We want to add a driverless pallet stacker to the catalogue, for small factories and warehouses that move pallets all day but can't justify a driver. Plan on 200 a year. It has to carry 2,000 kg, with the load's centre 600 mm from the fork face, and lift it to 3,000 mm. Their pallets are 1,000 wide and 1,200 long, on three runners. The two entries reach from 75 to 400 mm off the middle, are 100 mm high, and have no boards across the bottom.

The sites are old buildings. With the forks down it must pass doors 2.4 m high and 1.1 m wide, and fit a goods lift 2.4 m deep. The tail-lift that delivers it takes 1,300 kg. It should turn with nothing swinging beyond 2 m from its turning point, do at least 1.5 m/s on the flat, and manage 5% ramps with a full load. It works indoors on dry concrete, for an 8 hour shift, and tops itself up at our dock, which gives 24 V and 100 A; we'll set the dock's contacts to suit your truck. It must find its way with nothing stuck to floors or walls. When it gets lost, anyone on site must be able to walk it away by hand. Safety follows ISO 3691-4, with the safety functions at performance level d.

We're a steel fabricator with a machine shop. We have no foundry, and 200 a year won't pay for press dies. Two people do all the jig welding, so keep the big frames simple to set up.

## Design

## What the load asks for

The payload weighs 2,000 × 9.81 = 19.6 kN. The carriage hangs on its chains 240 mm behind the fork face, so the load tips it with 19.6 × 0.84 = 16.5 kN m. The other hard cases are a laden 5% ramp, its crest, and steering at a standstill.

## Holding up two tonnes inside 1.1 m and 1,300 kg

| Choice | Option | At the brief's limits | Result |
|---|---|---|---|
| Support | Counterweight | Load 800 ahead of the front axle, truck's centre 1,000 behind: 2,000 × 800 / 1,000 = 1,600 kg just to balance | Too heavy |
| | Legs outside the pallet | 1,000 + 2 × (60 leg + 20 gap) = 1,160 mm | Too wide |
| | Legs under the forks | Forks and legs share the entries | Chosen |
| Mast | One stage | Taller than 3 m at all times | Fails the doors |
| | Three stages | Two more uprights, about 79 kg, for height the doors don't ask for | Unneeded |
| | Two stages | Closes to 2,055 mm | Chosen |
| Lift | Two side cylinders | Keep a driver's view clear, but there is no driver | Extra parts |
| | One central cylinder | One hose, one burst valve | Chosen |
| Drive | Two driven wheels, steered by speed | Turn about their own midpoint and drag the fixed load rollers sideways | Scrubs |
| | One driven, steered wheel | At 90° it turns the truck about the load axle | Chosen |

## Forks and legs in a 100 mm entry

The lowered forks top out at 90 mm. Each is 190 wide and they measure 668 over the outside, which leaves 69 and 66 mm to the runners. The leg inside each fork is a solid 120 × 60 bar, from 22 to 82 mm above the floor.

With a wheelbase of 1,405, a sharp 5% crest takes 1,405 / 4 × 0.05 = 17.6 of those 22 mm. Laden sag takes about 3 more, an estimate to be tested. A tube with 8 mm walls has two thirds of the bar's stiffness, so its sag would use up what is left. The bar leaves 1.4 mm, and with the forks down the heel beam hangs 2 lower than the legs, so a wear limit for the tyres has to be worked out. A leg carries about 12 kN at 760 mm from its root welds: 12,000 × 760 / 72,000 = 127 MPa.

The forks are folded 6 mm plate with 10 and 15 mm doublers inside the skirts. At the heel, 9,810 N × 657 mm / 55,000 mm³ = 117 MPa. S355 yields at 335 or more, but both stresses return with every pallet, so the welds' fatigue life has to be worked out. A pair of 80 mm polyurethane rollers on a rocker carries each leg, so both rollers stay loaded over joints.

## A mast to carry two tonnes to the top

The uprights are bought hot-rolled sections, nested, with 80 mm tracks. The carriage has three pairs of rollers. Low down, the outer pairs stand 565 apart, and each roller takes 16.5 / 0.565 / 2 = 14.6 kN. Above 2,680 mm of lift the top pair runs out of the mast and the middle pair takes over, 400 above the lowest. The carriage's own 161 kg, about 0.3 m ahead of its chains, adds 0.5 kN m, so each roller takes 17.0 / 0.4 / 2 = 21.3 kN. That makes 0.418 × √(21,300 × 206,000 / (39.85 × 18)) = 1,034 MPa on a track that bears 1,060. For this the uprights run on 90 mm above the head plate; cut off level with it, they would leave 310 between the pairs, and 1,034 × √(400 / 310) = 1,174 MPa. Even 1,034 holds only while neither side takes over 5% more than its half, as (1,060 / 1,034)² = 1.05. A load off the middle may do that; if the split, still to be calculated, shows it, the roller pairs must stand further apart. Ramps at the mast's top lead the top pair back in. The safety controller refuses more than 2,000 kg by a pressure sensor, and has the height from a draw-wire encoder.

Between the two masts, the chains' fixed ends take back part of the moment: 9.81 × (2,000 × 0.828 + 161 × 0.29 − 2,161 × 0.128) = 14.0 kN m about the cylinder. The rollers there stand 380 apart at full lift and take 14.0 / 0.38 / 2 = 18.4 kN each, less than the carriage's.

Sideways, the truck stands on legs 478 mm apart and the drive wheel. At full lift, with a load whose centre is 600 above the forks, the common centre is about 2,800 up and 170 inside the tipping line, so a side slope of 170 / 2,800 = 6% tips it. With 1,500 kg it is 6% too, as the centre then lies further back, where the base is narrower. The mast's sway takes part of that, so tipping has to be tested before release.

The cylinder strokes 1,500 and two leaf chains double it. With the carriage estimated at 161 kg and the inner mast at 149, it pushes 2 × (2,000 + 161) + 149 kg, or 43.9 kN: 155 bar on a 60 mm bore before friction, with relief at 185. The 45 mm rod has about 1,570 mm free, where it buckles at 166 kN against 52.3 kN at relief.

## Driving and steering through one wheel

Laden, the ramp needs 3,123 × 9.81 × (0.05 + 0.02 rolling) = 2.14 kN, or 247 N m at the 230 mm wheel. The 1.5 kW motor and 23.4:1 gearbox give 95 N m continuously and 330 at peak, so the longest ramp it can climb has to be worked out from the motor's heating, and the sites' ramps asked for. At 3,300 rpm the truck does 1.7 m/s.

Even with the whole empty truck on this wheel, turning it at rest takes about 0.7 × 11,000 × 0.075 / 4 = 144 N m. The 400 W servo gives 320 through 50:1 and a 108:18 gear pair. The wheel's gearbox hangs in a four-point slewing ring, while the drive motor stands fixed on the deck, so its cables don't flex. Two castors, sprung to 1 kN each, steady the body and leave the drive wheel its grip.

## Seeing, stopping and walking it by hand

A 3D lidar on a gantry looks over the closed mast at walls and racking, through a window that starts 27 mm above the uprights. The inner pair rises half as far as the forks, so above 2 × 27 = 54 mm of lift each of the two hides a strip of the view past the forks. Two corner scanners and a pressure-sensitive edge guard the floor round the tiller end; nothing safety-rated looks out beyond the fork tips. The truck can't be released until level d scanners see people there, with or without a pallet on; where they fit has to be worked out, and on the truck's sides they would cost width at the doors. The model lacks these scanners. A stop opens two contactors in series and cuts the spring-applied brake's supply through two relay channels. For hand driving there is a tiller whose brake comes off only between 15° and 70° of tilt; let go, it springs upright and the truck stops.

## What each family is made from

| Pieces | Material | Process and what it asks |
|---|---|---|
| Legs, cross block, bulkheads, ties | S355, S235 | Sawn or cut plate, welded; flat outlines that locate each other |
| Mast uprights | 25MnV section | Bought rolled; no weld where a roller runs |
| Forks, cabinet, brackets | S355, S235, DC01 | Laser and brake; one thickness a piece |
| Pins, stubs, sheaves | C45, S355 | Turned |
| Steering gears | 42CrMo4, 16MnCr5 | Hobbed and hardened |
| Hood, cowl, lid | ABS | Thermoformed and routed; draft and round edges |
| Tiller head shells | PA6-GF30 | Moulded; 1° draft, even walls |
| Hand grips, belly cap | PA12 | Powder printed; holes to let powder out |

Motor, gearbox, slewing ring, pump pack, battery, controllers, castors and sensors are bought.

## Cables and hose

The lift hose bends at 130 mm radius beside the battery, and a steel pipe goes on to the burst valve. The fork cable runs in a groove beside the near chain, at the chain's own radius. The control cables climb inside the far gantry post. Pump and full-speed travel never run together, which holds the supply to 270 A behind a 300 A fuse.

## Building and servicing it

Weld the frames, then fit rockers, castors, drive unit, pump and controllers. Stand the cylinder on the cross block. Slide the carriage into the inner mast and that into the outer, and lower the whole into two trunnion saddles. Tiller, gantry, bumper, battery and covers follow. The lid comes off by two thumb screws; the plug beneath isolates the truck. With its plugs, its screws and the two lid brackets off, the battery lifts out upward.

## Check against the brief

| Target | Verdict |
|---|---|
| 2,000 kg to 3,000 mm | Not shown: 1,034 of 1,060 MPa only if both sides share the load; weld fatigue open; sideways tipping at full lift to be tested |
| Pallet entries | Met: 66 mm or more at the sides, 10 above |
| Doors 2.4 × 1.1 m, lift 2.4 m | Met: 2,105 high, 980 wide, 2,100 long; with a pallet on, 1,000 wide and 2,238 long, or about 2,360 with the tiller lowered too |
| 1,300 kg | Met: 1,123 kg |
| 2 m swing | Met: 1,732 mm to the bumper's corner, about 1,820 to a lowered tiller |
| 1.5 m/s | Met: 1.7 |
| 5% ramp, laden | Torque met; grip, motor heat and crest clearance to be tested |
| 8 hour shift | To be tested: 24 × 210 / 8 = 630 W average without a top-up |
| Dock, 24 V and 100 A | Met: side contacts rated for it |
| Nothing on floors or walls | To be tested: finding its way by lidar alone |
| Moved by hand | Tiller fitted; hand mode must work without the cabinet door's key, which isn't settled yet |
| ISO 3691-4, level d | Missed: people beyond the fork tips go undetected; the rest to be assessed |
| 200 a year, no dies or foundry | Met for the steel pieces; the formed covers and the tiller head's shells need bought-in moulds, not costed; welding hours for two people to be worked out |

Trade-offs: the legs stay on the floor, so racking must be open at the bottom; the sites have still to confirm that theirs is. The forks don't fit 800 mm pallets with 600 between the blocks. The raised mast blocks part of the lidar's view, and mast and legs may give some tens of millimetres at full height. Before release, the speed limit that applies above 600 mm of lift needs its value, and setting down needs a correction for that give.

design.py (build123d, millimetres) builds the pieces and their assembly, and ends with product, the parts list, where each made piece names the folder of its shop programs. Its other words: bodies: what moves as one, the first standing still; joins: how the copies of a body hold; joints: a tree, each at 0 in the pose drawn; stops: copies that meet at the end of a range; couples: gears, screws, belts and cables; rolls: how it runs on the floor; springs: their two ends; cables: drawn only; order: each copy with the way it comes from, and how far; show: about six seconds of the product at work; along: threaded on before the wire is fixed; carries: the load of its use; yearly: how many are made in a year; spec: the ratings, loads, sizes and flows of such a product; drives: what moves each axis; tools: tool points with their payload; unit: two parts of one bought reducer or screw. Part 1 of 6:

FILE: design.py
"""Autonomous fork-over pallet stacker, 2000 kg, 3000 mm lift.

x runs toward the fork tips and is 0 on the fork face; the tiller end is the front. The near side is -y.
Flat plates are drawn in their own XY plane, 0 to their thickness in z, and stood up by level(), side() or cross().
"""
import functools
import math

from build123d import *


def rect(u0, u1, v0, v1, r=0):
    return [(u0, v0, r), (u1, v0, r), (u1, v1, r), (u0, v1, r)]


def centred(length, width, r=0, at=(0, 0)):
    return rect(at[0] - length / 2, at[0] + length / 2, at[1] - width / 2, at[1] + width / 2, r)


def both(points, axis=1):
    """The points, and their mirror images in reverse order; axis is the coordinate that changes sign."""
    return [*points, *(tuple(-c if k == axis else c for k, c in enumerate(p)) for p in reversed(points))]


def grid(us, vs):
    return [(u, v) for u in us for v in vs]


def pm(*sizes):
    return [s * size for size in sizes for s in (-1, 1)]


def polar(r, degrees, at=(0, 0)):
    return at[0] + r * math.cos(math.radians(degrees)), at[1] + r * math.sin(math.radians(degrees))


def ring_of(pcd, count, start=0, at=(0, 0)):
    return [polar(pcd / 2, start + 360 * k / count, at) for k in range(count)]


def shifted(points, u, v=0):
    return [(p[0] + u, p[1] + v, *p[2:]) for p in points]


def mirrored_y(points):
    return [(p[0], -p[1], *p[2:]) for p in points]


# ---------------------------------------------------------------- sizes: chassis
FRONT, CORNER, BODY, SKIN, SILL = -916, 316, 408, 6, 40  # skirt face, where its corner starts, half width, plate, lower edge
INSIDE = BODY - SKIN
SKIRT_TOP, SKIRT_HALF, SEAM_X, SEAM_Z = 228, 210, -660, 246
SIDE_EDGE = [(-306, SILL, 20), (-315, 540, 60), (-285, 597, 30), (-305, 783, 28), (-436, 814, 500), (-575, 825, 500), (SEAM_X, 826), (SEAM_X, 277, 45)]
SIDE_SLOTS = [(-503, 684, 105, 17, 9), (-503, 646, 80, 17, 9), (-503, 607, 46, 17, 9), (-503, 517, 92, 30, 0)]  # start x, z, length, width, fall in degrees
BULKHEAD_X, BACK_X, BULKHEAD_T, BACK_T, BULKHEAD_TOP = -598, -339, 12, 15, 772
BAY_X, BACK_FACE = BULKHEAD_X + BULKHEAD_T, BACK_X + BACK_T
FORK_Y, LEG_W, LEG_H, LEG_Z, LEG_END = 239, 120, 60, 22, 540  # the largest bar that the lowered fork covers, high enough to pass the crest of a 5% ramp
LEG_TOP, FLOOR_T = LEG_Z + LEG_H, 8
BASE_Z, BASE_TOP, BASE_END = 42, 92, -174  # outriggers and cross block
TAIL_END, TAIL_TIP, TAIL_R = -105, 5, 65  # they run out along the legs in a radius, and the welds' ends are ground into it
DOOR, DOOR_T = rect(-576, -331, 127, 740, 8), 3
HAND_HOLES, HAND_HOLE_D = grid((-460,), (220, 490)), 130  # the wall behind the door holds the mast upright, so it has only slots and two round holes, at the hose
DOOR_HOOKS, HOOK_T, HOOK_DROP, HOOK_LIFT = grid((-562, -358), (320, 575)), 5, 12, 14  # it lifts off by its hand hole; the slots keep clear of the mast bolt
BATTERY, BATTERY_SCREWS = (-579, -359, 320, 630), grid((-545, -380), pm(330))  # x from, to, half width, top
POWER_PLUG, CHARGE_PLUG, PLUG_Z, PLUG_DEEP = (-470, 10, 90, 40, 130), (-392, 150, 56, 30, 100), 690, 40  # x, y of the socket's mouth, width, height, length
LEAD_HOLE, SIGNAL_HOLE, POST_HOLE, CHARGE_HOLE = (362, 400), (-215, 690), (-520, 470), (-470, 265)  # cable ways
LANE_Y, LANE_Z, LANE_END_Z, LANE_D = 365, 715, 640, 44  # the power leads and all that has no plug run beside the battery, so that it lifts out
HOSE_Y, HOSE_Z, HOSE_R, PIPE_Z, PORT_Z, PORT_FACE, PORT_D, PIPE_OUT = -356, 430, 130, 160, 130, 32, 16.66, 42  # G3/8 ports; EN 853 DN10 hose bends to 130
CHARGE_OUT, CONTACT_SCREWS = BODY + 35, grid((-535, -405), (220, 310))  # the charging contacts stay inside the bumper
BUMPER_X, BUMPER_Y, BUMPER_R, BUMPER_END, BUMPER_TOP, BUMPER_T = -1008, 460, 110, -375, 74, 6
EDGE_W, EDGE_H, RAIL_T, LUG_T = 30, 30, 4, 10
CARRIER_D, CARRIER_T, CARRIER_LIP, EDGE_CAP_L = 10, 2, 8, 20  # the rubber's foot is drawn into a screwed C-rail, and a cap shuts each end
CARRIER_XS, CARRIER_YS, EDGE_Z = (-870, -650, -430), pm(110, 330), BUMPER_TOP - EDGE_H / 2  # screws along the sides and across the front
EDGE_LEAD, SCANNER_LEAD_Z, LAMP_LEAD_Z, LEAD_D = (-190, 56), 176, 1985, 10
BUMPER_SCREWS, BUMPER_TAIL = both([(-932, 251), (-700, 424), (-392, 424)]), [(BUMPER_END, 438), (-328, BODY + 4)]
# load rollers
AXLE_X, ROLLER_PITCH, ROLLER_D, ROLLER_W, PIVOT_Z, PIVOT_D = 655, 110, 80, 70, 46, 22
ROLLER_XS, CHEEK_T, ROCKER_T, ROCKER_IN = (AXLE_X - ROLLER_PITCH / 2, AXLE_X + ROLLER_PITCH / 2), 15, 12, 37.5
AXLE_END, PIVOT_BUSH, ROCKER_TOP, PIVOT_SHIM = 18, 25, 70, 10  # a stack of shims each side takes up the rolled bar's and plates' tolerances, to 0.5 to 1 of side play
ROCKER_STOP, ROCKER_PLAY, ROCKER_RANGE = (AXLE_X + 85, PIVOT_Z), 8, 5.35  # one roller rises 10 over the other
# drive and steering
STEER_X, WHEEL_D, WHEEL_W, WHEEL_BOLTS = -750, 230, 75, ring_of(80, 6)
GEAR_Z, GEAR_T, MODULE, RING_TEETH, PINION_TEETH, BACKLASH = 266, 20, 2.5, 108, 18, 0.15
PINION_Y, RING_BORE = MODULE * (RING_TEETH + PINION_TEETH) / 2, 110.05
SLEW_Z, DECK_Z, DECK_TOP, DECK_HALF = GEAR_Z + GEAR_T, 318, 338, 235
SLEW_INNER, SLEW_OUTER, SLEW_D, SLEW_PILOT, SLEW_PLAY = ring_of(140, 8), ring_of(205, 8, 22.5), 230, 3, 0.16  # the deck centres the ring under the motor
MOTOR_SCREWS, MOTOR_TOP, BRAKE_TOP, BRAKE_SCREWS, ENCODER_SCREWS = ring_of(172, 4, 45), 565, 610, ring_of(112, 3, 60), ring_of(70, 2, 90)
STEER_SCREWS = ring_of(100, 4, 45)
ANGLE_AT, ANGLE_BORE, ANGLE_SCREWS = polar(PINION_Y, 50), 54, grid((0,), pm(37))  # the encoder that reads the ring gear itself
LUG_R, LUG_ANGLE, LAYSHAFT_Y, HELICAL, BEVEL = 124, 226, 62, 3.4, 6.88
SWITCH_ANGLES = [LUG_ANGLE + a for a in pm(94.5)]  # they trip just outside the range; the lug meets its stops at 97 degrees
STEER_STOPS, STEER_SWITCHES = [polar(LUG_R, LUG_ANGLE + a) for a in pm(103)], [polar(LUG_R, a) for a in SWITCH_ANGLES]
BRACKET_BOLTS, BRACKET_TOP = grid(pm(198), (365, 445, 525)), 550
CASTOR_X, CASTOR_Y, CASTOR_TOP, CASTOR_D, CASTOR_W, TRAIL = -735, 292, 170, 115, 55, 35
CASTOR_PLATE, CASTOR_PITCH, CASTOR_PLATE_T = (175, 140), (140, 105), 12  # ISO 22883 top plate, screwed from below
CASTOR_SCREWS, SHIM_T, SHIM_COUNT = grid(pm(CASTOR_PITCH[0] / 2), pm(CASTOR_PITCH[1] / 2)), 1, 3  # slotted shims come out as the drive tyre wears, and hold each castor at 1 kN
SHELF_Z = CASTOR_TOP + SHIM_COUNT * SHIM_T
CASTOR_AXLE, CASTOR_TRAVEL = (TRAIL, CASTOR_D / 2 - CASTOR_TOP), 5  # it droops or rises so far, to a hard stop
CASTOR_SPRING_Y, CASTOR_SPRING_D, CASTOR_WIRE, CASTOR_SPRING_Z, CASTOR_SPRING_L = 50, 28, 4.5, -96, 60  # two of 40 N/mm, 72.5 free
PACK_X, PACK_Y, PACK_SCREWS = -680, -314, grid((-377, -251), (408, 452))
TANK = [(-606, -238, 12), (-606, -385, 12), (-815, -385, 20), (-885, -315, 20), (-885, -238, 12)]  # 7 l, of which the stroke draws 4.2
ADAPTOR_L, ELBOW_OUT = 28, 26  # the adaptor brings the pressure port through the bulkhead, to where a spanner reaches it and the elbow's nut
ELBOW_X, GAUGE_AT, GAUGE_PORT, GAUGE_L = BULKHEAD_X + ADAPTOR_L + ELBOW_OUT, (PACK_X - 55, PACK_Y + 30, 448), 13.16, 60  # the pressure sensor weighs the load; G1/4
HEAT_Y, HEAT_T, HEAT_SCREWS = 240, 6, [(362, 300), (362, 580)]
# name: x and z of the middle, length, height, depth, screws from the middle
POWER = {"Traction controller": (-695, 340, 140, 180, 65, grid(pm(58), pm(80))), "Steering controller": (-695, 535, 140, 180, 55, grid(pm(58), pm(80))),
         "Contactor": (-806, 300, 64, 96, 65, grid((0,), pm(40))), "Fuse holder": (-808, 545, 68, 130, 65, grid((0,), pm(57)))}
CONTACTOR_PITCH = 110
STUDS = {"Traction controller": grid(range(55, -56, -22), (-45,)), "Steering controller": grid(range(55, -56, -22), (-45,)), "Contactor": grid((0,), pm(16)),
         "Fuse holder": [*grid((-12,), pm(32)), (20, 0)]}  # behind the main fuse, from the battery, behind the control fuse
BASE_BOX, BASE_BOX_SCREWS, BASE_SOCKETS, TRUNK_SOCKET = (34, -167), grid(pm(85), (0,)), [*grid(range(-66, 45, 22), range(-36, 37, 24)), (66, -36)], (66, 0)  # on the drive deck

# ---------------------------------------------------------------- sizes: mast and carriage
MAST_Z, MAST_TOP, UPRIGHT_TOP, STROKE = 100, 1965, 2055, 1500  # the uprights run on above the head plate, so that the carriage's rollers keep 400 between them at full lift
FLANGE_T, TRACK, WEB_T, WIDE, NARROW, ROOT_R = 16, 80, 10, 55, 35, 3  # hot-rolled J and I mast sections, 112 deep
OUTER_X, OUTER_Y, OUTER_WEB = -232, 337, 316  # middle of the track, flange tips, inner face of the web
INNER_X, INNER_Y, INNER_WEB = -212, 290, 258
OUTER_FRONT, INNER_FRONT = (x - TRACK / 2 - FLANGE_T for x in (OUTER_X, INNER_X))
GUIDE_D, GUIDE_W, GUIDE_BORE, PAD_T = 79.7, 20, 30, 2.7  # 0.3 of play each way, set by graded rollers and by facing the pads
BLOCK_L, BLOCK_H, BLOCK_T, BLOCK_BORE, SHOULDER = TRACK - 0.4, 60, 20, 30, 5  # the blocks that carry the mast rollers' axles
TOP_ROLLER_Z, LOW_ROLLER_Z, CARRIAGE_ROLLER_ZS = 2015, 135, (125, 525, 690)  # the carriage's top pair runs out of the mast above 2680 of lift, and the middle pair takes over
RUN_IN, STUB_D, STUB_COLLAR, STUB_BEVEL = (2, 20), 38, 43, 6  # ramps on the flanges and the web take that pair and its pads back in; the stubs are pressed in and welded from behind
TIE_Z, TIE_T, TIE_FRONT, EAR_T, LOW_TIE_Z = 1699, 30, -385, 10, 230
TIE_TOP, LOW_TIE_T, PACKER_T, PACKER_W = TIE_Z + TIE_T, 15, 10, 45  # the packers let the inner mast's foot tie pass the low tie
FOOT_TIE, FOOT_TIE_T = both([(55, 145, 20), (95, MAST_Z), (272, MAST_Z), (272, 190), (200, 190, 60), (110, 225, 60)], 0), 25  # arched over the burst valve
HEAD_T, HEAD_FRONT, HEAD_BACK = 40, -341, -246
HEAD_Z = MAST_TOP - HEAD_T
STRAP_ZS, STRAP_H, STRAP_T, CAM_ZS, CAM_Y = (330, 1215), 100, 6, (200, 1350), -252  # the cams check the height encoder at 600 and 2900 of lift
MAST_BOLTS = grid(pm(309), (720,))
TRUNNION_Z, TRUNNION_D, SADDLE_Y, SADDLE_W, SADDLE_L, CAP_TOP, CAP_R, CAP_BOLT = 137, 40, 350, 40, 104, 172, 30, 37
TRUNNION_BEVEL = 8  # weld preparation in the back of the pad
CYLINDER_X, BORE, BARREL_D, ROD_D, BARREL_Z, BARREL_TOP, COLLAR_D, COLLAR_TOP = -228, 60, 70, 45, 155, 1770, 78, 1830
GLAND_Z, SPIGOT_Z, SPIGOT_D, VENT_Z = BARREL_TOP - 25, BARREL_TOP - 45, 68, BARREL_TOP + 10  # the gland pilots in the honed bore, the collar on a spigot turned true to it
PISTON_Z, PISTON_TOP, ROD_Z = 165, GLAND_Z - STROKE, 205
GLAND_THREAD, COLLAR_BORE, LEAD_IN, BORE_LEAD, ROD_LEAD = 68, 64, 15, 1.5, 0.5  # seal and wiper pass no edge, only cones of 15 degrees
ROD_BUSH_D, ROD_BUSH_L, WIPER_Z = 50, 40, COLLAR_TOP + 5  # the rod runs in an ISO 3547 bush under the wiper, clear of the iron
LEAD_RUN = 1 / math.tan(math.radians(LEAD_IN))
SOCKET_SCREWS, SOCKET_T, STAY_SCREWS = grid(pm(28), pm(28)), 25, grid((-355,), pm(30))
CHAIN_Y, SHEAVE_X, SHEAVE_Z, SHEAVE_R, SHEAVE_FACE, HANGER_Y, HANGER_T = 182, -298, 1850, 58, 199, 204, 40
LEAD_Y, ANCHOR_D, LUG_Z, LUG_TOP, SLEEVE_L = -158, 16, 165, 185, 70
CHAIN_PITCH, CHAIN_LINKS, MAST_PIN_Z, ANCHOR_HEAD, LOCK_NUT_T = 15.875, 115, 1803, 18, 8  # BL544; the anchors stand clear of their lock nuts, to take up 48 and 35 of chain
CARRIAGE_PIN_Z = round(2 * SHEAVE_Z - MAST_PIN_Z + math.pi * SHEAVE_R - CHAIN_LINKS * CHAIN_PITCH, 1)
MAST_STEM, CARRIAGE_STEM = 195, 105
TROUGH_Y, TROUGH_W, TROUGH_D, TROUGH_Z, TROUGH_SCREWS = -151, 50, 25, 680, (745, 1714)
LIMIT_SCREWS = [(-318, CAM_Y - 12), (-318, CAM_Y + 12)]
WIRE_AT = (-128, 50)
WIRE_SCREWS = shifted(grid(pm(42), (67,)), WIRE_AT[1])
FORK_W, FORK_TOP, FORK_H, FORK_T, TAPER_X, TIP_X, TIP_W, TIP_H = 190, 90, 67, 6, 825, 1062, 100, 56  # lowered, the forks lie just over the legs
WINDOW = rect(555, 752, -50, 50, 14)
DOUBLER_H, DOUBLER_T, DOUBLER_END, HEEL_DOUBLER_T, HEEL_DOUBLER_END = 55, 10, 630, 15, 390  # inside each skirt
CONDUIT_D, CONDUIT_XS = 8, (430, 790)  # keeps the tip sensor's cable off the leg
CONDUIT_Y, CONDUIT_Z = polar(FORK_T - CONDUIT_D / 2, 135, (FORK_Y - FORK_W / 2 + 2 * FORK_T, FORK_TOP - 2 * FORK_T))  # in the fork's inner bend
HEEL_X, HEEL_T, HEEL_TOP, CARRIAGE_TOP, BAND_T, BAND_W, BAND_R, FACE_T = -97, 40, 224, 450, 12, 92, 58, 10
HEEL_BACK, CARRIAGE_HALF, PLATE_Y, PLATE_T = HEEL_X + HEEL_T, FORK_Y + FORK_W / 2, 210, 20
CAMERA_Z, PALLET_SWITCH_Z, JUNCTION, SENSOR_Z = 300, 130, (-150, 280), FORK_TOP - 29
FORK_LEAD, FORK_SLOT = (-33, 66), 28  # the tip sensor's cable goes down through a slot and lies on the doublers
JUNCTION_SOCKETS = grid(range(-33, 34, 22), (-32,))  # near tip, pallet switch, far tip, camera
CAMERA_SCREWS, PALLET_SCREWS, JUNCTION_SCREWS = grid(pm(52), (0,)), grid(pm(22), (0,)), grid((0,), pm(22))
FACE_SCREWS = shifted(CAMERA_SCREWS, 0, CAMERA_Z) + shifted(PALLET_SCREWS, 0, PALLET_SWITCH_Z) + shifted(JUNCTION_SCREWS, *JUNCTION)

# ---------------------------------------------------------------- sizes: covers and tiller
HOOD_T, HOOD_FOOT, HOOD_BACK, HOOD_DRAFT, BLEND_R, LIP_R = 4.3, 214, -610, 1.3, 9, 5
HOOD_FRONT = [(-910, 20), (-905, 400, 2500), (-868, 660, 20), (-771, 699, 30), (-722, 855, 16), (-400, 862), (-400, 20)]
HOOD_CORNER = [(867, 20), (862, 400, 2500), (842, 635, 25), (796, 690, 30), (760, 858, 20), (-300, 890), (-300, 20)]  # across the chamfered corner
HOOD_SIDE = [(400, 170), (390, 860, 26)]  # at the back edge
TRAY, TRAY_Z, TRAY_T = rect(-698, -632, 200, 354, 12), 843, 3
HOOD_SCREWS, STOP_AT, SOCKET_AT, KEY_AT = [(-690, 214), (-690, 338)], (-663, -243), (-668, -295), (-650, -335)
HOOD_BRACKET_SCREWS, HOOD_BRACKET_T = grid((215, 265), (757,)), 5
INSET, INSET_T, INSET_FOOT, INSET_LEAN = [*both([(159, 337, 42), (205, 655)], 0), (0, 321, 1000)], 4, (-889, 335), 5.2
COWL_HALF, COWL_T, COWL_TILT, COWL_R, NOTCH_AT, TURRET_TOP = 124, 3.7, 40, 16, (-852, 667), 872
COWL_TRIM = (-771, 699)  # the sides are trimmed in a plane through the hollow of the hood's shoulder
COWL_SIDE = [(-783, 547), (-911, 778, 110), (-874, 862, 52), (-700, 869, 900), (-480, 860), (-480, 547)]
COWL_RECESS, COWL_FLOOR = rect(-920, -705, -84, 84, 12), 854
HOOD_NOTCH, TRAY_LAP = rect(-COWL_HALF - 0.4, COWL_HALF + 0.4, 0, 400, 14), 6
COWL_SCREWS, COWL_NUT_T, COWL_HOLE = [(-838, 733), (-743, 821)], 4, 90
LID_T, LID_R, LID_CROWN, LID_BACK = 3.5, 1800, (-680, 855), -326
LID_BEVEL, LID_BEVEL_HALF, LID_CORNER = (LID_BACK, 0, 798), 285, 10
LID_POCKET, LID_POCKET_Z, LID_SCREW = rect(-470, -442, 222, 284, 10), 810, (-456, 252)
LID_BRACKET_SCREWS, LID_BRACKET_T, COLUMN_BOLTS = grid((240, 265), (750,)), 6, grid(pm(140), (650, 755))
COLUMN_HALF, COLUMN_TOP, COLUMN_T, HOUSING_Z, HOUSING_TOP, HOUSING_D = 114.5, 840, 4, 790, 863, 88
SWING_POSTS, SENSOR_TOP = ring_of(63, 2, 45), 766
SWING_R, SWING_ENDS, SWING_SLOT_W, SWING_SLOT_DEEP = 35, [180 + a for a in pm(88.36)], 10, 6  # the 8 mm pin meets the slot's ends at 90 degrees
FOOT_Z, FOOT_TOP, FOOT_HALF, CHEEK_IN, TILT_X, TILT_Z, TILT_D, TILT_RANGE = 874, 894, 52, 37, -713, 932, 16, 80
FOOT_SIDE, CHEEK_FRONT, RIM_W, RIM_H = both([(-FOOT_HALF - 2, FOOT_HALF, FOOT_HALF - 4), (82, FOOT_HALF, 8)]), -778, 6, 12
DRIVE_ZONE, TILT_CAM_T, TILT_CAM_R, TILT_HUB_R = (15, 70), 4, 31.5, 22  # between these tilts a cam covers each switch; outside them the truck brakes
TILT_SWITCH, TILT_SWITCH_H, TILT_SWITCH_SCREWS = rect(-26, 4, -4, 4, 1), 5.5, grid((-22, -14), (0,))  # its face lies under the pin, 1 from the cam
TILT_FLANGE, TILT_SHIM, SPINDLE_BORE = 1.8, 0.8, 14  # the shims are picked to leave 0.3 to 0.8 of side play
FOOT_SCREWS, SPRING_R, SPRING_WIRE, SPRING_YS, SPRING_LEG = ring_of(46, 4, 45), 15.5, 4.5, (-20, 20.5), 70  # 3.7 N m upright, 7.4 at 45 degrees
ARM_D, ARM_W, ARM_WALL, ARM_Z, ARM_TOP = 45, 60, 4, 910, 1190
TILT_SWITCH_YS = pm((ARM_W + TILT_CAM_T) / 2)
ARM_SLOT, ARM_HOLES = rect(-10, 10, ARM_Z - 12, 1062, 10), grid(pm(19), (1070,))  # open at the foot, for the cable
ARM_NOTCH = rect(-24, 24, ARM_Z - 20, ARM_Z + 12, 6.5)  # passes the spring's leg
TILT_STOPS = [(TILT_X + ARM_D / 2 + 4, TILT_Z + 25), polar(ARM_D / 2 + 4, 180 + TILT_RANGE, polar(50, 90 + TILT_RANGE, (TILT_X, TILT_Z)))]
HEAD_HALF, HEAD_SCREWS, THROTTLE_AT, THROTTLE_SCREW = 38, grid(pm(16), (1130, 1172)), (-744, 1293), (-776, 1345)
HEAD_WALL, HEAD_DRAFT, HEAD_GATE = 3.5, 1, (-730, 1165)  # the gate lies under the wing
HEAD_BACK_X = TILT_X + ARM_D / 2 + HEAD_WALL + 0.6
HEAD_SIDE = [(-743, 1112, 5), (-800, 1268, 12), (-790, 1284, 6), (-809, 1351, 11), (-754, 1380, 42), (-729, 1357, 18), (-700, 1285, 40), (HEAD_BACK_X, 1205, 60), (HEAD_BACK_X, 1112, 5)]
GRIP_D, BUTTERFLY_W, THROTTLE_FLAT, THROTTLE_RANGE = 32, 18, 4.5, 30
BELLY_SIDE = [(-796, 1280), (-817, 1357, 14), (-756, 1388, 45), (-722, 1358)]  # the cap over the head's tip, and what is cut away under its skirts
BELLY_HEM = [(-810, 1286), (-795, 1291), (-800, 1346, 8), (-758, 1368, 40), (-734, 1361), (-724, 1372), (-700, 1350), (-790, 1260)]
BELLY_WALL, BELLY_R, BELLY_HALF, BELLY_SCREW_Z, BELLY_SCREWS, BELLY_RIBS = 3, 6, HEAD_HALF + 3.5, 1323, grid(pm(20), (0,)), (-26, -12, 14)
BELLY_AT, BELLY_ANGLE, BELLY_TRAVEL = (-792, 1338), 45, 4  # it slides level with the tiller in the middle of its drive zone
PLUNGER, PLUNGER_L, PLUNGER_HEAD = (30, 8), 50, rect(-25, 25, -7, 22, 2)
BUTTON_D, WING_BUTTON, WING_LEAD, WING_HOLE = 12, (-748, 80, 1230), (-748, 1194), (116, 1190)  # raise on the far wing, lower on the near one
HORN_AT, HORN_TILT = (-714.5, 1321), 22  # on the head's back
GRIP_Y, STAY_AT, STAY_D, STAY_T = 60, (-722, 1262), 18, 12  # a stay behind the throttle lever holds the grip's end to the head
LOOP_WALL, LOOP_SCREWS = 3.5, [(-755, 1217), (-731, 1229), (-728, 1204), STAY_AT]
GRIP_PATH = [(THROTTLE_AT[0], GRIP_Y, THROTTLE_AT[1]), (-748, 112, 1290), (-759, 158, 1275), (-768, 183, 1242), (-760, 170, 1202), (-745, 128, 1168), (-730, 70, 1156)]
WING_ROOT, WING_TIP = [(-773, 1228, 8), (-716, 1250, 10), (-698, 1140, 8), (-732, 1134, 8)], [(-771, 1200, 3), (-759, 1218, 3), (-750, 1196, 3), (-762, 1190, 3)]

# ---------------------------------------------------------------- sizes: gantry, cabinet and sensors
GANTRY_X, GANTRY_HALF, GANTRY_Z, GANTRY_TOP, TUBE_D, TUBE_W, TUBE_WALL = -654, 459, 523, 2050, 70, 35, 3
POST_IN, POST_FOOT_T, POST_PAD_T, POST_BOLTS = GANTRY_HALF - TUBE_W, 6, 10, grid((GANTRY_X - 49, GANTRY_X + 49), (556, 636))
POST_LEAD_Z, POST_LEAD_D, POST_SLOT_Z, BAR_SLOTS = 1650, LANE_D, 979, pm(299, 418)
CAB_FRONT, CAB_SEAM, CAB_BACK, CAB_HALF, CAB_Z, CAB_TOP, CAB_T, CAB_R = -903, -861, -612, 389, 1500, 1840, 2, 22
HANGER_SHEET, TAPPED_T = 5, 4  # sheet that is tapped M5 and M4
CAB_SCREWS, SIDE_SCREWS = grid((GANTRY_X - 18, GANTRY_X + 18), (1575, 1730)), [(-848, 1525), (-848, 1815)]
STRAP_YS, STRAP_SCREWS = pm(276), grid((-878, -843), (-31, 0, 31))
HINGE_X, HINGE_Z, DOOR_EDGE, DOOR_RANGE = -853, CAB_TOP - 7, CAB_SEAM - 3, 80  # the door swings up on concealed friction hinges
SCREEN_AT, SCREEN_SIZE, SCREEN_SCREWS = (10, 1652), (250, 168), grid(pm(119), pm(60))
CONTROL_Y, CONTROL_ZS, SERVICE_AT, SPARE_AT, PANEL_HOLE = 208, (1756, 1693, 1630, 1567), (-766, 1567), (-766, 1627), 22.3  # IEC 60947 panel holes
BEACON_AT, BEACON_SCREWS, SOUNDER_AT, SOUNDER_SCREWS, VENT_AT = (-754, 440), ring_of(64, 3, 90), (-690, 305), grid(pm(28), (0,)), (-672, -303)
ANTENNA_AT = (-829, 0)
PANEL_X, PANEL_T, PANEL_SCREWS = CAB_BACK - 10, TAPPED_T, grid(pm(345), (1530, 1810))
# name: y and z of the middle, width, height, depth
UNITS = {"Computer": (215, 1735, 210, 150, 60), "Radio": (25, 1765, 120, 80, 32), "Fan": (-300, 1790, 80, 50, 70), "Safety controller": (-225, 1590, 150, 100, 90),
         "Network switch": (-75, 1590, 110, 90, 60), "Converter": (70, 1590, 140, 90, 45), "Terminal strip": (245, 1580, 170, 45, 42)}
BOARD_AT, BOARD_SIZE, BOARD_SCREWS, BOARD_T, BOARD_LIFT = (-150, 1730), (140, 90), grid(pm(65), pm(40)), 1.6, 8
BOARD_PLUGS = {"J1": (-48, 37), "J2": (5, 37), "J3": (12, -37)}  # supply, safety controller, coil cable
BOX_HALF, BOX_L, BOX_T, BOX_SECTION = 149, 184, 3, [(149, GANTRY_TOP), (149, 1992), (112, 1950)]
BOX_SCREWS, LIDAR_X, LIDAR_SCREWS = grid((GANTRY_X - 74, GANTRY_X + 74), pm(126)), -672, grid((18,), pm(24))
LAMP_HALF, LAMP_AT, LAMP_SCREWS = 55, (-806, 1990), grid(pm(30), (2008,))
SCANNER_ZS, GUARD_SCREWS, SCANNER_SCREWS, GUARD_OUT = (100, 172, 200, 208), grid(pm(24), (135,)), grid((20, 52), pm(17)), 70

# ---------------------------------------------------------------- sketches and features
CUT, KEEP = Mode.SUBTRACT, Mode.INTERSECT
CLEAR = {3: 3.4, 4: 4.5, 5: 5.5, 6: 6.6, 8: 9, 10: 11, 12: 13.5, 16: 17.5}  # ISO 273 clearance holes
TIGHT = {8: 7.97, 12: 11.97}  # reamed under size, to grip m6 dowels
ALONG_X = Plane.YZ  # sketch in (y, z), depth is x
ALONG_Y = Plane.XZ  # sketch in (x, z), depth is -y


def outline(points, grow=0.0):
    """A face from corners (u, v) or (u, v, radius); grow offsets it outward."""
    corners = [Vector(p[0], p[1]) for p in points]
    around = list(zip(corners[-1:] + corners[:-1], corners, corners[1:] + corners[:1]))
    hand = math.copysign(1, sum(a.X * b.Y - b.X * a.Y for a, b, _ in around))
    bends = []
    for (a, b, c), p in zip(around, points):
        into, away = (b - a).normalized(), (c - b).normalized()
        turn = math.atan2(into.cross(away).Z, into.dot(away))
        b += Vector(into.Y + away.Y, -into.X - away.X) * (hand * grow / (1 + into.dot(away)))
        radius = max(p[2] + grow * hand * math.copysign(1, turn), 0) if len(p) > 2 and p[2] else 0
        reach = radius * math.tan(abs(turn) / 2)
        crown = b + (away - into).normalized() * radius * (1 / math.cos(turn / 2) - 1) if radius else None
        bends.append((b - into * reach, crown, b + away * reach))
    edges = []
    for (start, crown, end), following in zip(bends, bends[1:] + bends[:1]):
        if crown is not None:
            edges.append(Edge.make_three_point_arc(start, crown, end))
        if (following[0] - end).length > 1e-6:
            edges.append(Edge.make_line(end, following[0]))
    return Face(Wire(edges))


def strip(path, t, r):
    """The section of a sheet t thick, bent with inside radius r; path is its left face, and a third figure is that bend's radius."""
    corners, left, right = [Vector(p[0], p[1]) for p in path], [], []
    for k, b in enumerate(corners):
        into = (b - corners[k - 1]).normalized() if k else (corners[1] - b).normalized()
        away = (corners[k + 1] - b).normalized() if k + 1 < len(corners) else into
        c = b + Vector(into.Y + away.Y, -into.X - away.X) * (t / (1 + into.dot(away)))
        turn, inside = into.cross(away).Z, path[k][2] if len(path[k]) > 2 else r
        radii = (0, 0) if abs(turn) < 1e-9 else (inside, inside + t) if turn > 0 else (inside + t, inside)
        left.append((b.X, b.Y, radii[0]))
        right.append((c.X, c.Y, radii[1]))
    return left + right[::-1]


def slab(points, start, end, plane=Plane.XY, mode=Mode.ADD, grow=0.0):
    """Extrudes an outline between two depths."""
    return extrude(plane.offset(start) * outline(points, grow), end - start, dir=plane.z_dir, mode=mode)


def block(x0, x1, y0, y1, z0, z1, r=0, mode=Mode.ADD):
    slab(rect(x0, x1, y0, y1, r), z0, z1, mode=mode)


def rounds(points, d, start, end, plane=Plane.XY, mode=Mode.ADD):
    """Round bosses at the points, between two depths."""
    extrude([plane.offset(start) * (Pos(*p) * Face(Wire.make_circle(d / 2))) for p in points], end - start, dir=plane.z_dir, mode=mode)


def disc(d, start, end, plane=Plane.XY, mode=Mode.ADD):
    rounds([(0, 0)], d, start, end, plane, mode)


def holes(points, d, start=-1, end=60, plane=Plane.XY):
    rounds(points, d, start, end, plane, CUT)


def drilled(points, d, mouth, bottom, plane=Plane.XY):
    """Blind holes that end in the drill's point."""
    way = math.copysign(1, bottom - mouth)
    section = [(0, mouth - way), (d / 2, mouth - way), (d / 2, bottom), (0, bottom + way * 0.3 * d)]
    for p in points:
        at = plane.location * Pos(*p)
        revolve(at * (Plane.XZ * outline(section)), Axis(at.position, plane.z_dir), mode=CUT)


def slots(points, length, width, start=-1, end=60, plane=Plane.XY, upright=False):
    size = (width, length) if upright else (length, width)
    extrude([plane.offset(start) * outline(centred(*size, width / 2, p)) for p in points], end - start, dir=plane.z_dir, mode=CUT)


def turned(section, mode=Mode.ADD):
    """Revolves a half section of (diameter, z) or (diameter, z, radius) about Z."""
    revolve(Plane.XZ * outline([(p[0] / 2, *p[1:]) for p in section]), Axis.Z, mode=mode)


def hexagon(flats, start, end, mode=Mode.ADD):
    slab(ring_of(flats / math.cos(math.pi / 6), 6), start, end, mode=mode)


def dish(points, plane, depth, flare, wall=0.0, above=30):
    """A pocket with sloping sides: points are its floor, depth under the plane; flare is run over rise."""
    side_wall = wall * math.hypot(1, flare)
    floor = plane.offset(-depth - wall) * outline(points, side_wall - wall * flare)
    mouth = plane.offset(above) * outline(points, side_wall + (depth + above) * flare)
    return Solid.make_loft([floor.outer_wire(), mouth.outer_wire()], ruled=True)


def level(z, x=0, y=0):
    return Pos(x, y, z)


def side(y):
    """Stands a plate along the truck; it fills y - t to y."""
    return Pos(0, y, 0) * ALONG_Y.location


def sides(inner, t):
    return [side(-inner), side(inner + t)]


def cross(x):
    """Stands a plate across the truck; it fills x to x + t."""
    return Pos(x, 0, 0) * ALONG_X.location


def facing(point, way, x_dir=None):
    """A place whose own +z points along way."""
    return Plane(point, x_dir or ((1, 0, 0) if abs(way[0]) < 0.5 else (0, 0, 1)), way).location


def seats(place, points, z=0, down=False):
    """Places for screws whose heads bear on a piece at these points of its own sketch."""
    return [place * Pos(*p, z) * Rot(180 * down, 0, 0) for p in points]


FLIP = Rot(180, 0, 0)  # turns a flat plate over, for the other side of the truck
UP, DOWN, FORE, AFT, NEAR, FAR = (0, 0, 1), (0, 0, -1), (-1, 0, 0), (1, 0, 0), (0, -1, 0), (0, 1, 0)


def plate(points, t, *drillings):
    """The first features of a flat plate: its outline, then (points, diameter) for each group of through holes."""
    slab(points, 0, t)
    for at, d in drillings:
        holes(at, d, -1, t + 1)


def other_hand(shape):
    with BuildPart() as part:
        add(mirror(shape, Plane.XZ, mode=Mode.PRIVATE))
    return part.part


# ---------------------------------------------------------------- chassis
def make_leg():
    with BuildPart() as part:
        block(0, LEG_END - BULKHEAD_X, -LEG_W / 2, LEG_W / 2, 0, LEG_H)
    return part.part


def make_leg_cheek():
    with BuildPart() as part:
        plate(rect(400, 790, LEG_Z, LEG_TOP), CHEEK_T, ([(AXLE_X, PIVOT_Z)], PIVOT_D), ([ROCKER_STOP], 12))
    return part.part


def make_cross_block():
    with BuildPart() as part:
        half = FORK_Y - LEG_W / 2
        plate(both([(BACK_FACE, half), (TAIL_END, half), (TAIL_END, half - TAIL_TIP), (BASE_END, half - TAIL_TIP, TAIL_R)]), BASE_TOP - BASE_Z, ([(CYLINDER_X, 0)], 25))
        drilled([(y, z - BASE_Z) for y, z in WIRE_SCREWS], 6, BASE_END, BASE_END - 18, ALONG_X)
    return part.part


def make_outrigger():
    with BuildPart() as part:
        root = FORK_Y + LEG_W / 2
        plate([(BACK_FACE, root), (TAIL_END, root), (TAIL_END, root + TAIL_TIP), (-179, root + TAIL_TIP, TAIL_R), (-179, 393), (-300, INSIDE), (BACK_FACE, INSIDE)], BASE_TOP - BASE_Z)
    return part.part


def make_front_bulkhead():
    with BuildPart() as part:
        plate(rect(-INSIDE, INSIDE, LEG_TOP, BULKHEAD_TOP), BULKHEAD_T, (BRACKET_BOLTS, 12), (COLUMN_BOLTS, 10), (PACK_SCREWS + HEAT_SCREWS, 8), (both(HOOD_BRACKET_SCREWS, 0), 6))
        holes(MAST_BOLTS, 36)  # for the driver
        holes(grid(pm(LANE_Y), (LANE_Z,)), LANE_D)
        holes([LEAD_HOLE], 60)
        holes([SIGNAL_HOLE], 40)
        holes([(HOSE_Y, HOSE_Z)], 32)
    return part.part


def make_rear_bulkhead():
    with BuildPart() as part:
        plate(rect(-INSIDE, INSIDE, LEG_TOP, BULKHEAD_TOP), BACK_T, (MAST_BOLTS, CLEAR[16]), ([(TROUGH_Y + 13, TROUGH_SCREWS[0])], 5))
        holes(both(LID_BRACKET_SCREWS, 0), 6)
        holes([(-LANE_Y, LANE_END_Z)], LANE_D)
        holes([(HOSE_Y, PIPE_Z)], 18.5)
    return part.part


def make_battery_floor():
    with BuildPart() as part:
        plate(rect(BAY_X, BACK_X, -INSIDE, INSIDE), FLOOR_T, (BATTERY_SCREWS, 8))
    return part.part


CORNER_X = FRONT + BODY - CORNER
CORNER_PLANE = Plane(((FRONT + CORNER_X) / 2, (CORNER + BODY) / 2, 0), (-1, -1, 0), (-1, 1, 0))  # the far chamfer, seen from outside


def side_slots(start, end, plane, rows=SIDE_SLOTS):
    for x, z, length, width, fall in rows:
        slab(rect(0, length, -width / 2, width / 2, width / 2), start, end, Plane(plane.location * Pos(x, z) * Rot(0, 0, -fall)), CUT)


def side_plate():
    """The far side plate with its share of the skirt: two bends of 45 degrees."""
    slab(strip([(FRONT, SKIRT_HALF), (FRONT, CORNER), (CORNER_X, BODY), (CORNER_X + 20, BODY)], SKIN, SKIN), SILL, SEAM_Z)
    slab([(CORNER_X + 20, SEAM_Z), (CORNER_X + 20, SILL), *SIDE_EDGE], -BODY, -INSIDE, ALONG_Y)
    slab([(-55, SEAM_Z), (55, SKIRT_TOP), (300, SKIRT_TOP), (300, 300), (-55, 300)], -200, 5, CORNER_PLANE, CUT)
    holes(POST_BOLTS[2:], 12, -420, -390, ALONG_Y)  # room for the bolts' ends
    holes(GUARD_SCREWS, 5, -10, 1, CORNER_PLANE)
    holes([(0, SCANNER_LEAD_Z)], 14, -10, 1, CORNER_PLANE)


def make_far_side():
    with BuildPart() as part:
        side_plate()
        side_slots(-420, -390, ALONG_Y)
        holes(CONTACT_SCREWS, 5, -420, -390, ALONG_Y)
        holes([POST_HOLE, CHARGE_HOLE], LANE_D, -420, -390, ALONG_Y)
    return part.part


def make_near_side():
    with BuildPart() as part:
        side_plate()
        side_slots(-420, -390, ALONG_Y, SIDE_SLOTS[:3])
        holes(HAND_HOLES, HAND_HOLE_D, -420, -390, ALONG_Y)
        for x, z in DOOR_HOOKS:
            half = HOOK_T / 2 + 0.5
            slab(shifted(both([(half, 0, 0.5), (half, HOOK_DROP + HOOK_LIFT + half, half)], 0), x, z), -420, -390, ALONG_Y, CUT)
    return other_hand(part.part)


def make_front_skirt():
    with BuildPart() as part:
        plate(rect(-SKIRT_HALF, SKIRT_HALF, SILL, SKIRT_TOP), SKIN, ([EDGE_LEAD], LEAD_D))
    return part.part


def make_battery_door():
    with BuildPart() as part:
        plate(DOOR, DOOR_T)
        side_slots(-1, 5, Plane.XY)
    return part.part


def make_door_hook():
    """Its neck rests in the wall's slot; the slope on its nose draws the door in. Its root is TIG-welded to the door and dressed flush."""
    with BuildPart() as part:
        throat = SKIN + 0.3
        plate([(0, 0), (throat, 0), (throat, -HOOK_DROP / 2), (throat + 2, -HOOK_DROP), (throat + 10, -HOOK_DROP, 3), (throat + 10, HOOK_DROP, 4), (0, HOOK_DROP)], HOOK_T)
    return part.part


def make_castor_shelf():
    with BuildPart() as part:
        front, inner = CASTOR_X - CASTOR_PLATE[0] / 2 - 4, CASTOR_Y - CASTOR_PLATE[1] / 2
        plate([(front, inner), (BULKHEAD_X, inner), (BULKHEAD_X, INSIDE), (front + 15, INSIDE), (front, INSIDE - 25)], BULKHEAD_T, (shifted(CASTOR_SCREWS, CASTOR_X, CASTOR_Y), 10))
    return part.part


def make_post_pad():
    with BuildPart() as part:
        plate(centred(144, 142, 8, (GANTRY_X - 3, 596)), POST_PAD_T, (POST_BOLTS, 10))
    return part.part


def make_bumper_lug():
    with BuildPart() as part:
        plate([(-16, -20), (16, -20, 8), (16, 20, 8), (-16, 20)], LUG_T, ([(0, 0)], 6))
    return part.part


def bumper_line(grow):
    x, y = BUMPER_X - grow, BUMPER_Y + grow
    return [(BUMPER_END, -y), (x, -y, BUMPER_R + grow), (x, y, BUMPER_R + grow), (BUMPER_END, y)]


def on_rail(xs, ys=()):
    """Places on the rail's outer face, half way up, that look outward: along both sides, then across the front."""
    return [facing((x, s * BUMPER_Y, EDGE_Z), (0, s, 0)) for s in (-1, 1) for x in xs] + [facing((BUMPER_X, y, EDGE_Z), FORE) for y in ys]


CARRIER_SEATS, EDGE_CAP_SEATS = on_rail(CARRIER_XS, CARRIER_YS), on_rail([BUMPER_END - EDGE_CAP_L / 2])


def make_bumper_plate():
    with BuildPart() as part:
        inner = both([*BUMPER_TAIL, (BUMPER_TAIL[1][0], BODY + 0.5), (CORNER_X, BODY + 0.5, 10), (FRONT - 0.5, CORNER, 10)])
        plate(bumper_line(0) + inner, BUMPER_T, (both(BUMPER_SCREWS[:3]), CLEAR[6]), (both([(-985, 378), (-900, 440)]), 8))
    return part.part


def make_bumper_rail():
    with BuildPart() as part:
        path = [(*p[:2], BUMPER_R - RAIL_T) for p in bumper_line(0)]
        slab(strip(path, RAIL_T, BUMPER_R), BUMPER_TOP - EDGE_H, BUMPER_TOP - BUMPER_T)
        holes([EDGE_LEAD], LEAD_D, BUMPER_X - 1, BUMPER_X + 5, ALONG_X)
        for places, d in ((CARRIER_SEATS, 4), (EDGE_CAP_SEATS, CLEAR[4])):
            for at in places:
                disc(d, -RAIL_T - 1, 1, Plane(at), CUT)
    return part.part


def make_bumper_gusset():
    with BuildPart() as part:
        plate(rect(6, math.dist(*BUMPER_TAIL), 0, EDGE_H - BUMPER_T), RAIL_T)
    return part.part


def round_bumper(half, end):
    """Sweeps a section round the rail, from this x on one side to the same on the other; half is its upper half, as (out, up) from the middle of the rail's face."""
    line = [e for e in outline([(min(p[0], end), *p[1:]) for p in bumper_line(0)]).edges() if e.center().X < end - 1]
    sweep(Plane((end, BUMPER_Y, EDGE_Z), FAR, AFT) * outline(both(half)), Wire(line))


def edge_section(back):
    """The upper half of the rubber's profile: its foot, from back, lies behind the carrier's lips."""
    high, lip, foot, face = EDGE_H / 2, CARRIER_D - CARRIER_T - 0.1, EDGE_H / 2 - CARRIER_T - 0.2, CARRIER_D + 0.1
    neck = high - CARRIER_LIP - 0.2
    return [(back, foot), (lip, foot), (lip, neck), (face, neck), (face, high - 1.5), (face + 2, high - 0.8), (EDGE_W, high - 2, 12)]

def make_edge_carrier():
    with BuildPart() as part:
        high, t, lip = EDGE_H / 2, CARRIER_T, EDGE_H / 2 - CARRIER_LIP
        round_bumper([(0, high), (CARRIER_D, high), (CARRIER_D, lip), (CARRIER_D - t, lip), (CARRIER_D - t, high - t), (t, high - t)], BUMPER_END)
        holes([EDGE_LEAD], LEAD_D, BUMPER_X - t - 1, BUMPER_X + 1, ALONG_X)
        for at in CARRIER_SEATS + EDGE_CAP_SEATS:
            disc(CLEAR[4], -1, t + 1, Plane(at), CUT)
    return part.part


def make_safety_edge():
    with BuildPart() as part:
        round_bumper(edge_section(CARRIER_T + 2.6), BUMPER_END - EDGE_CAP_L)  # its foot passes over the screws' heads
    return part.part


def make_edge_cap():
    """z is out from the rail, and its sloping nose is on +x."""
    with BuildPart() as part:
        half = EDGE_CAP_L / 2
        slab([(p[1], p[0], *p[2:]) for p in both(edge_section(CARRIER_T))], -half, half, ALONG_X)
        slab([(half, CARRIER_D + 4), (half - 12, EDGE_W + 1), (half, EDGE_W + 1)], -EDGE_H, EDGE_H, ALONG_Y, CUT)
        disc(4, 0, CARRIER_T + 10, mode=CUT)
    return part.part


def make_charge_block():
    with BuildPart() as part:
        slab(centred(170, 120, 6, CHARGE_HOLE), 3, CHARGE_OUT - BODY)
        holes([CHARGE_HOLE], LANE_D + 10, CHARGE_OUT - BODY - 6, 60)  # over the grommet
        holes(CONTACT_SCREWS, CLEAR[5])
        holes(CONTACT_SCREWS, 11, 0, 24)
        holes(shifted(grid(pm(35), pm(20.5)), *CHARGE_HOLE), 10, 0, 19)
    return part.part


def make_charge_contact():
    with BuildPart() as part:
        slab(centred(110, 36, 4), 0, 3)
        rounds(grid(pm(35), (0,)), 10, 3, 18)
    return part.part


def make_battery():
    with BuildPart() as part:
        x0, x1, half, top = BATTERY
        high = top - LEG_TOP - FLOOR_T
        block(x0, x1, -half, half, 0, high, 8)
        block(x0 + 20, x1 - 10, -half - 20, half + 20, 0, 5)
        holes(BATTERY_SCREWS, CLEAR[8], -1, 6)
        for x, y, width, height, _ in (POWER_PLUG, CHARGE_PLUG):
            z = PLUG_Z - LEG_TOP - FLOOR_T
            block(x - width / 2 - 4, x + width / 2 + 4, y - PLUG_DEEP - 30, y, high, z + height / 2 + 4, 4)
            slab(plug_face(width, height, (x, z)), -y - 1, PLUG_DEEP - y, ALONG_Y, CUT)
        block(-460, -400, -245, -185, high, high + 22, 4)  # management board's socket
        for y in pm(270):
            slab([(-490, high), (-436, high), (-446, high + 36, 14), (-480, high + 36, 14)], y - 3, y + 3, ALONG_Y)  # lifting eyes
    return part.part


def plug_face(width, height, at=(0, 0)):
    """Its chamfered lower corners key it."""
    w, h = width / 2, height / 2
    return shifted(both([(w - 8, -h), (w, 8 - h), (w, h, 4)], 0), *at)


def battery_plug(width, height, length):
    with BuildPart() as part:
        slab(plug_face(width, height), 0, length, grow=0.01)
        slab(both([(width / 2 - 10, height / 2), (width / 2 - 10, height / 2 + 22, 8)], 0), length - 24, length - 12)  # handle
    return part.part


# ---------------------------------------------------------------- load rollers and castors
def make_rocker():
    with BuildPart() as part:
        plate(rect(576, 766, 20, ROCKER_TOP, 20), ROCKER_T, (grid(ROLLER_XS, (ROLLER_D / 2,)), AXLE_END), ([(AXLE_X, PIVOT_Z)], PIVOT_BUSH), ([ROCKER_STOP], 12 + 2 * ROCKER_PLAY))
        holes(grid(ROLLER_XS, (ROCKER_T / 2,)), 6, -ROCKER_TOP - 1, -ROLLER_D / 2, ALONG_Y)  # set screws, reached through the fork's window
    return part.part


def shaft(steps, lead=0.5):
    """A half section from (diameter, from, to) steps, with a lead-in at both ends."""
    section = [p for d, z0, z1 in steps for p in ((d, z0), (d, z1))]
    (d0, z0), (d1, z1) = section[0], section[-1]
    return [(0, z0), (d0 - 2 * lead, z0), (d0, z0 + lead), *section[1:-1], (d1, z1 - lead), (d1 - 2 * lead, z1), (0, z1)]


def make_roller_axle():
    with BuildPart() as part:
        end = ROCKER_IN + ROCKER_T
        turned(shaft([(AXLE_END - 0.04, -end, -ROCKER_IN), (20.01, -ROCKER_IN, ROCKER_IN), (AXLE_END - 0.04, ROCKER_IN, end)]))  # k5 under the bearings; the rockers slip off its ends by hand
    return part.part


def make_rocker_pivot():
    with BuildPart() as part:
        d, seat = PIVOT_D - 0.06, LEG_W / 2 + CHEEK_T + 0.1
        turned(shaft([(d, -seat - 5, -seat - 1.5), (21, -seat - 1.5, -seat), (d, -seat, seat), (21, seat, seat + 1.5), (d, seat + 1.5, seat + 5)], 1))  # DIN 471 grooves
    return part.part


def make_load_roller():
    with BuildPart() as part:
        w = ROLLER_W / 2
        turned(both([(42, w - 14), (46.99, w - 14), (46.99, w), (ROLLER_D, w, 3)]))
    return part.part


def make_castor_top():
    with BuildPart() as part:
        slab(centred(*CASTOR_PLATE, 10), -CASTOR_PLATE_T, 0)
        disc(84, -28, -CASTOR_PLATE_T)
        disc(40.1, -28, -10, mode=CUT)
        disc(56.1, -20, -12, mode=CUT)  # raceway
        holes(CASTOR_SCREWS, CLEAR[10], -CASTOR_PLATE_T - 1, 1)
    return part.part


def make_castor_fork():
    with BuildPart() as part:
        (x, z), gap, seat = CASTOR_AXLE, CASTOR_W / 2 + 0.5, CASTOR_SPRING_Z + CASTOR_SPRING_L
        turned([(0, seat), (88, seat), (88, -28.1), (40, -28.1), (40, -19.95), (56, -19.95), (56, -12.05), (0, -12.05)])
        slab(centred(36, 2 * CASTOR_SPRING_Y + 32, 14, (x, 0)), seat, seat + 6)
        rounds(grid((x,), pm(CASTOR_SPRING_Y)), 17, seat - 10, seat)  # spring pilots
        for y in (-gap - 6, gap):
            slab([(-26, seat), (x + 18, seat), (x + 24, z - 26, 12), (x - 20, z - 26, 12)], y, y + 6, ALONG_Y)
        slab(centred(20.2, 20 + 2 * CASTOR_TRAVEL, at=CASTOR_AXLE), -gap - 7, gap + 7, ALONG_Y, CUT)
    return part.part


def make_castor_axle():
    """Its square ends slide in the fork's legs and carry the springs' seats."""
    with BuildPart() as part:
        (x, z), gap = CASTOR_AXLE, CASTOR_W / 2 + 0.1
        rounds([CASTOR_AXLE], 20, -gap, gap, ALONG_Y)
        for s in (-1, 1):
            slab(centred(20, 20, at=CASTOR_AXLE), *sorted((s * gap, s * CASTOR_SPRING_Y)), ALONG_Y)
            block(x - 15, x + 15, s * CASTOR_SPRING_Y - 15.8, s * CASTOR_SPRING_Y + 15.8, z - 10, CASTOR_SPRING_Z, 4)
        rounds(grid((x,), pm(CASTOR_SPRING_Y)), 17, CASTOR_SPRING_Z, CASTOR_SPRING_Z + 10)
    return part.part


def make_castor_shim():
    """It lies on one end of the castor's plate, and draws out by its tab once the two screws there are slack."""
    with BuildPart() as part:
        row, end, half = CASTOR_PITCH[0] / 2, CASTOR_PLATE[0] / 2, CASTOR_PLATE[1] / 2
        plate(both([(row - 18, half, 2), (end, half, 10), (end, 15, 3), (end + 16, 15, 6)]), SHIM_T, ([(end + 8, 0)], 6))
        slots(grid((row - 20,), pm(CASTOR_PITCH[1] / 2)), 40 + CLEAR[10], CLEAR[10])
    return part.part


def make_castor_wheel():
    with BuildPart() as part:
        turned(both([(20.1, CASTOR_W / 2), (CASTOR_D, CASTOR_W / 2, 6)]))
    return part.part


# ---------------------------------------------------------------- drive and steering, round the steering axis
def make_drive_deck():
    with BuildPart() as part:
        rear = BULKHEAD_X - BULKHEAD_T - STEER_X
        plate(both([(rear, DECK_HALF), (-62, DECK_HALF, 30), (-126, 85, 40)]), DECK_TOP - DECK_Z, ([(0, 0)], 100), ([(0, PINION_Y)], 60), (SLEW_OUTER, CLEAR[8]))
        holes([(0, 0)], SLEW_D + SLEW_PLAY, -1, SLEW_PILOT)
        holes([ANGLE_AT], ANGLE_BORE)
        holes(MOTOR_SCREWS + shifted(STEER_SCREWS, 0, PINION_Y), 8)
        holes(STEER_STOPS, TIGHT[12])
        holes(STEER_SWITCHES, 13)
        holes(shifted(BASE_BOX_SCREWS, *BASE_BOX) + shifted(ANGLE_SCREWS, *ANGLE_AT), 5)
    return part.part


def make_drive_back():
    with BuildPart() as part:
        plate(rect(-DECK_HALF, DECK_HALF, DECK_Z, BRACKET_TOP, 6), BULKHEAD_T, (BRACKET_BOLTS, CLEAR[12]))
    return part.part


def make_drive_gusset():
    with BuildPart() as part:
        rear = BULKHEAD_X - BULKHEAD_T
        plate([(rear, DECK_TOP), (rear, BRACKET_TOP - 10), (rear - 25, BRACKET_TOP - 10), (rear - 70, DECK_TOP + 55, 80), (-795, DECK_TOP + 15), (-795, DECK_TOP)], BULKHEAD_T)
    return part.part


def gear(teeth, width):
    """Involute teeth, 20 degrees, the first tooth on +x."""
    pitch = MODULE * teeth / 2
    base, tip, root = pitch * math.cos(math.radians(20)), pitch + MODULE, pitch - 1.25 * MODULE
    involute = lambda r: math.degrees(math.tan(a := math.acos(min(base / r, 1))) - a)
    half = lambda r: 90 / teeth - math.degrees(BACKLASH / 2 / pitch) + involute(pitch) - involute(r)
    start, edges = max(base, root), []
    for k in range(teeth):
        a = 360 * k / teeth
        rise, fall = ([polar(r, a + s * half(r)) for r in (start, (start + tip) / 2, tip)] for s in (-1, 1))
        floor = [polar(root, a + half(root)), polar(root, a + 360 / teeth - half(root))]
        edges += [Edge.make_three_point_arc(*rise), Edge.make_three_point_arc(rise[2], polar(tip, a), fall[2]), Edge.make_three_point_arc(*fall[::-1]), Edge.make_line(*floor)]
        if start > root:
            edges += [Edge.make_line(fall[0], floor[0]), Edge.make_line(polar(root, a - half(root)), rise[0])]
    extrude(Face(Wire(edges)), width, dir=UP)


def make_ring_gear():
    with BuildPart() as part:
        gear(RING_TEETH, GEAR_T)
        holes([(0, 0)], RING_BORE)
        holes(SLEW_INNER, CLEAR[8])
        holes([polar(LUG_R, LUG_ANGLE)], 8)
    return part.part


def make_pinion():
    with BuildPart() as part:
        gear(PINION_TEETH, GEAR_T + 4)
        holes([(0, 0)], 20)
        block(0, 12.8, -3, 3, -1, 30, mode=CUT)  # DIN 6885 keyway
    return part.part


def make_slewing_inner():
    with BuildPart() as part:
        turned([(RING_BORE, 0), (170, 0), (170, 11), (178, 16), (170, 21), (170, 30), (RING_BORE, 30)])
        holes(SLEW_INNER, CLEAR[8])
        holes(SLEW_INNER, 14, 21, 31)
    return part.part
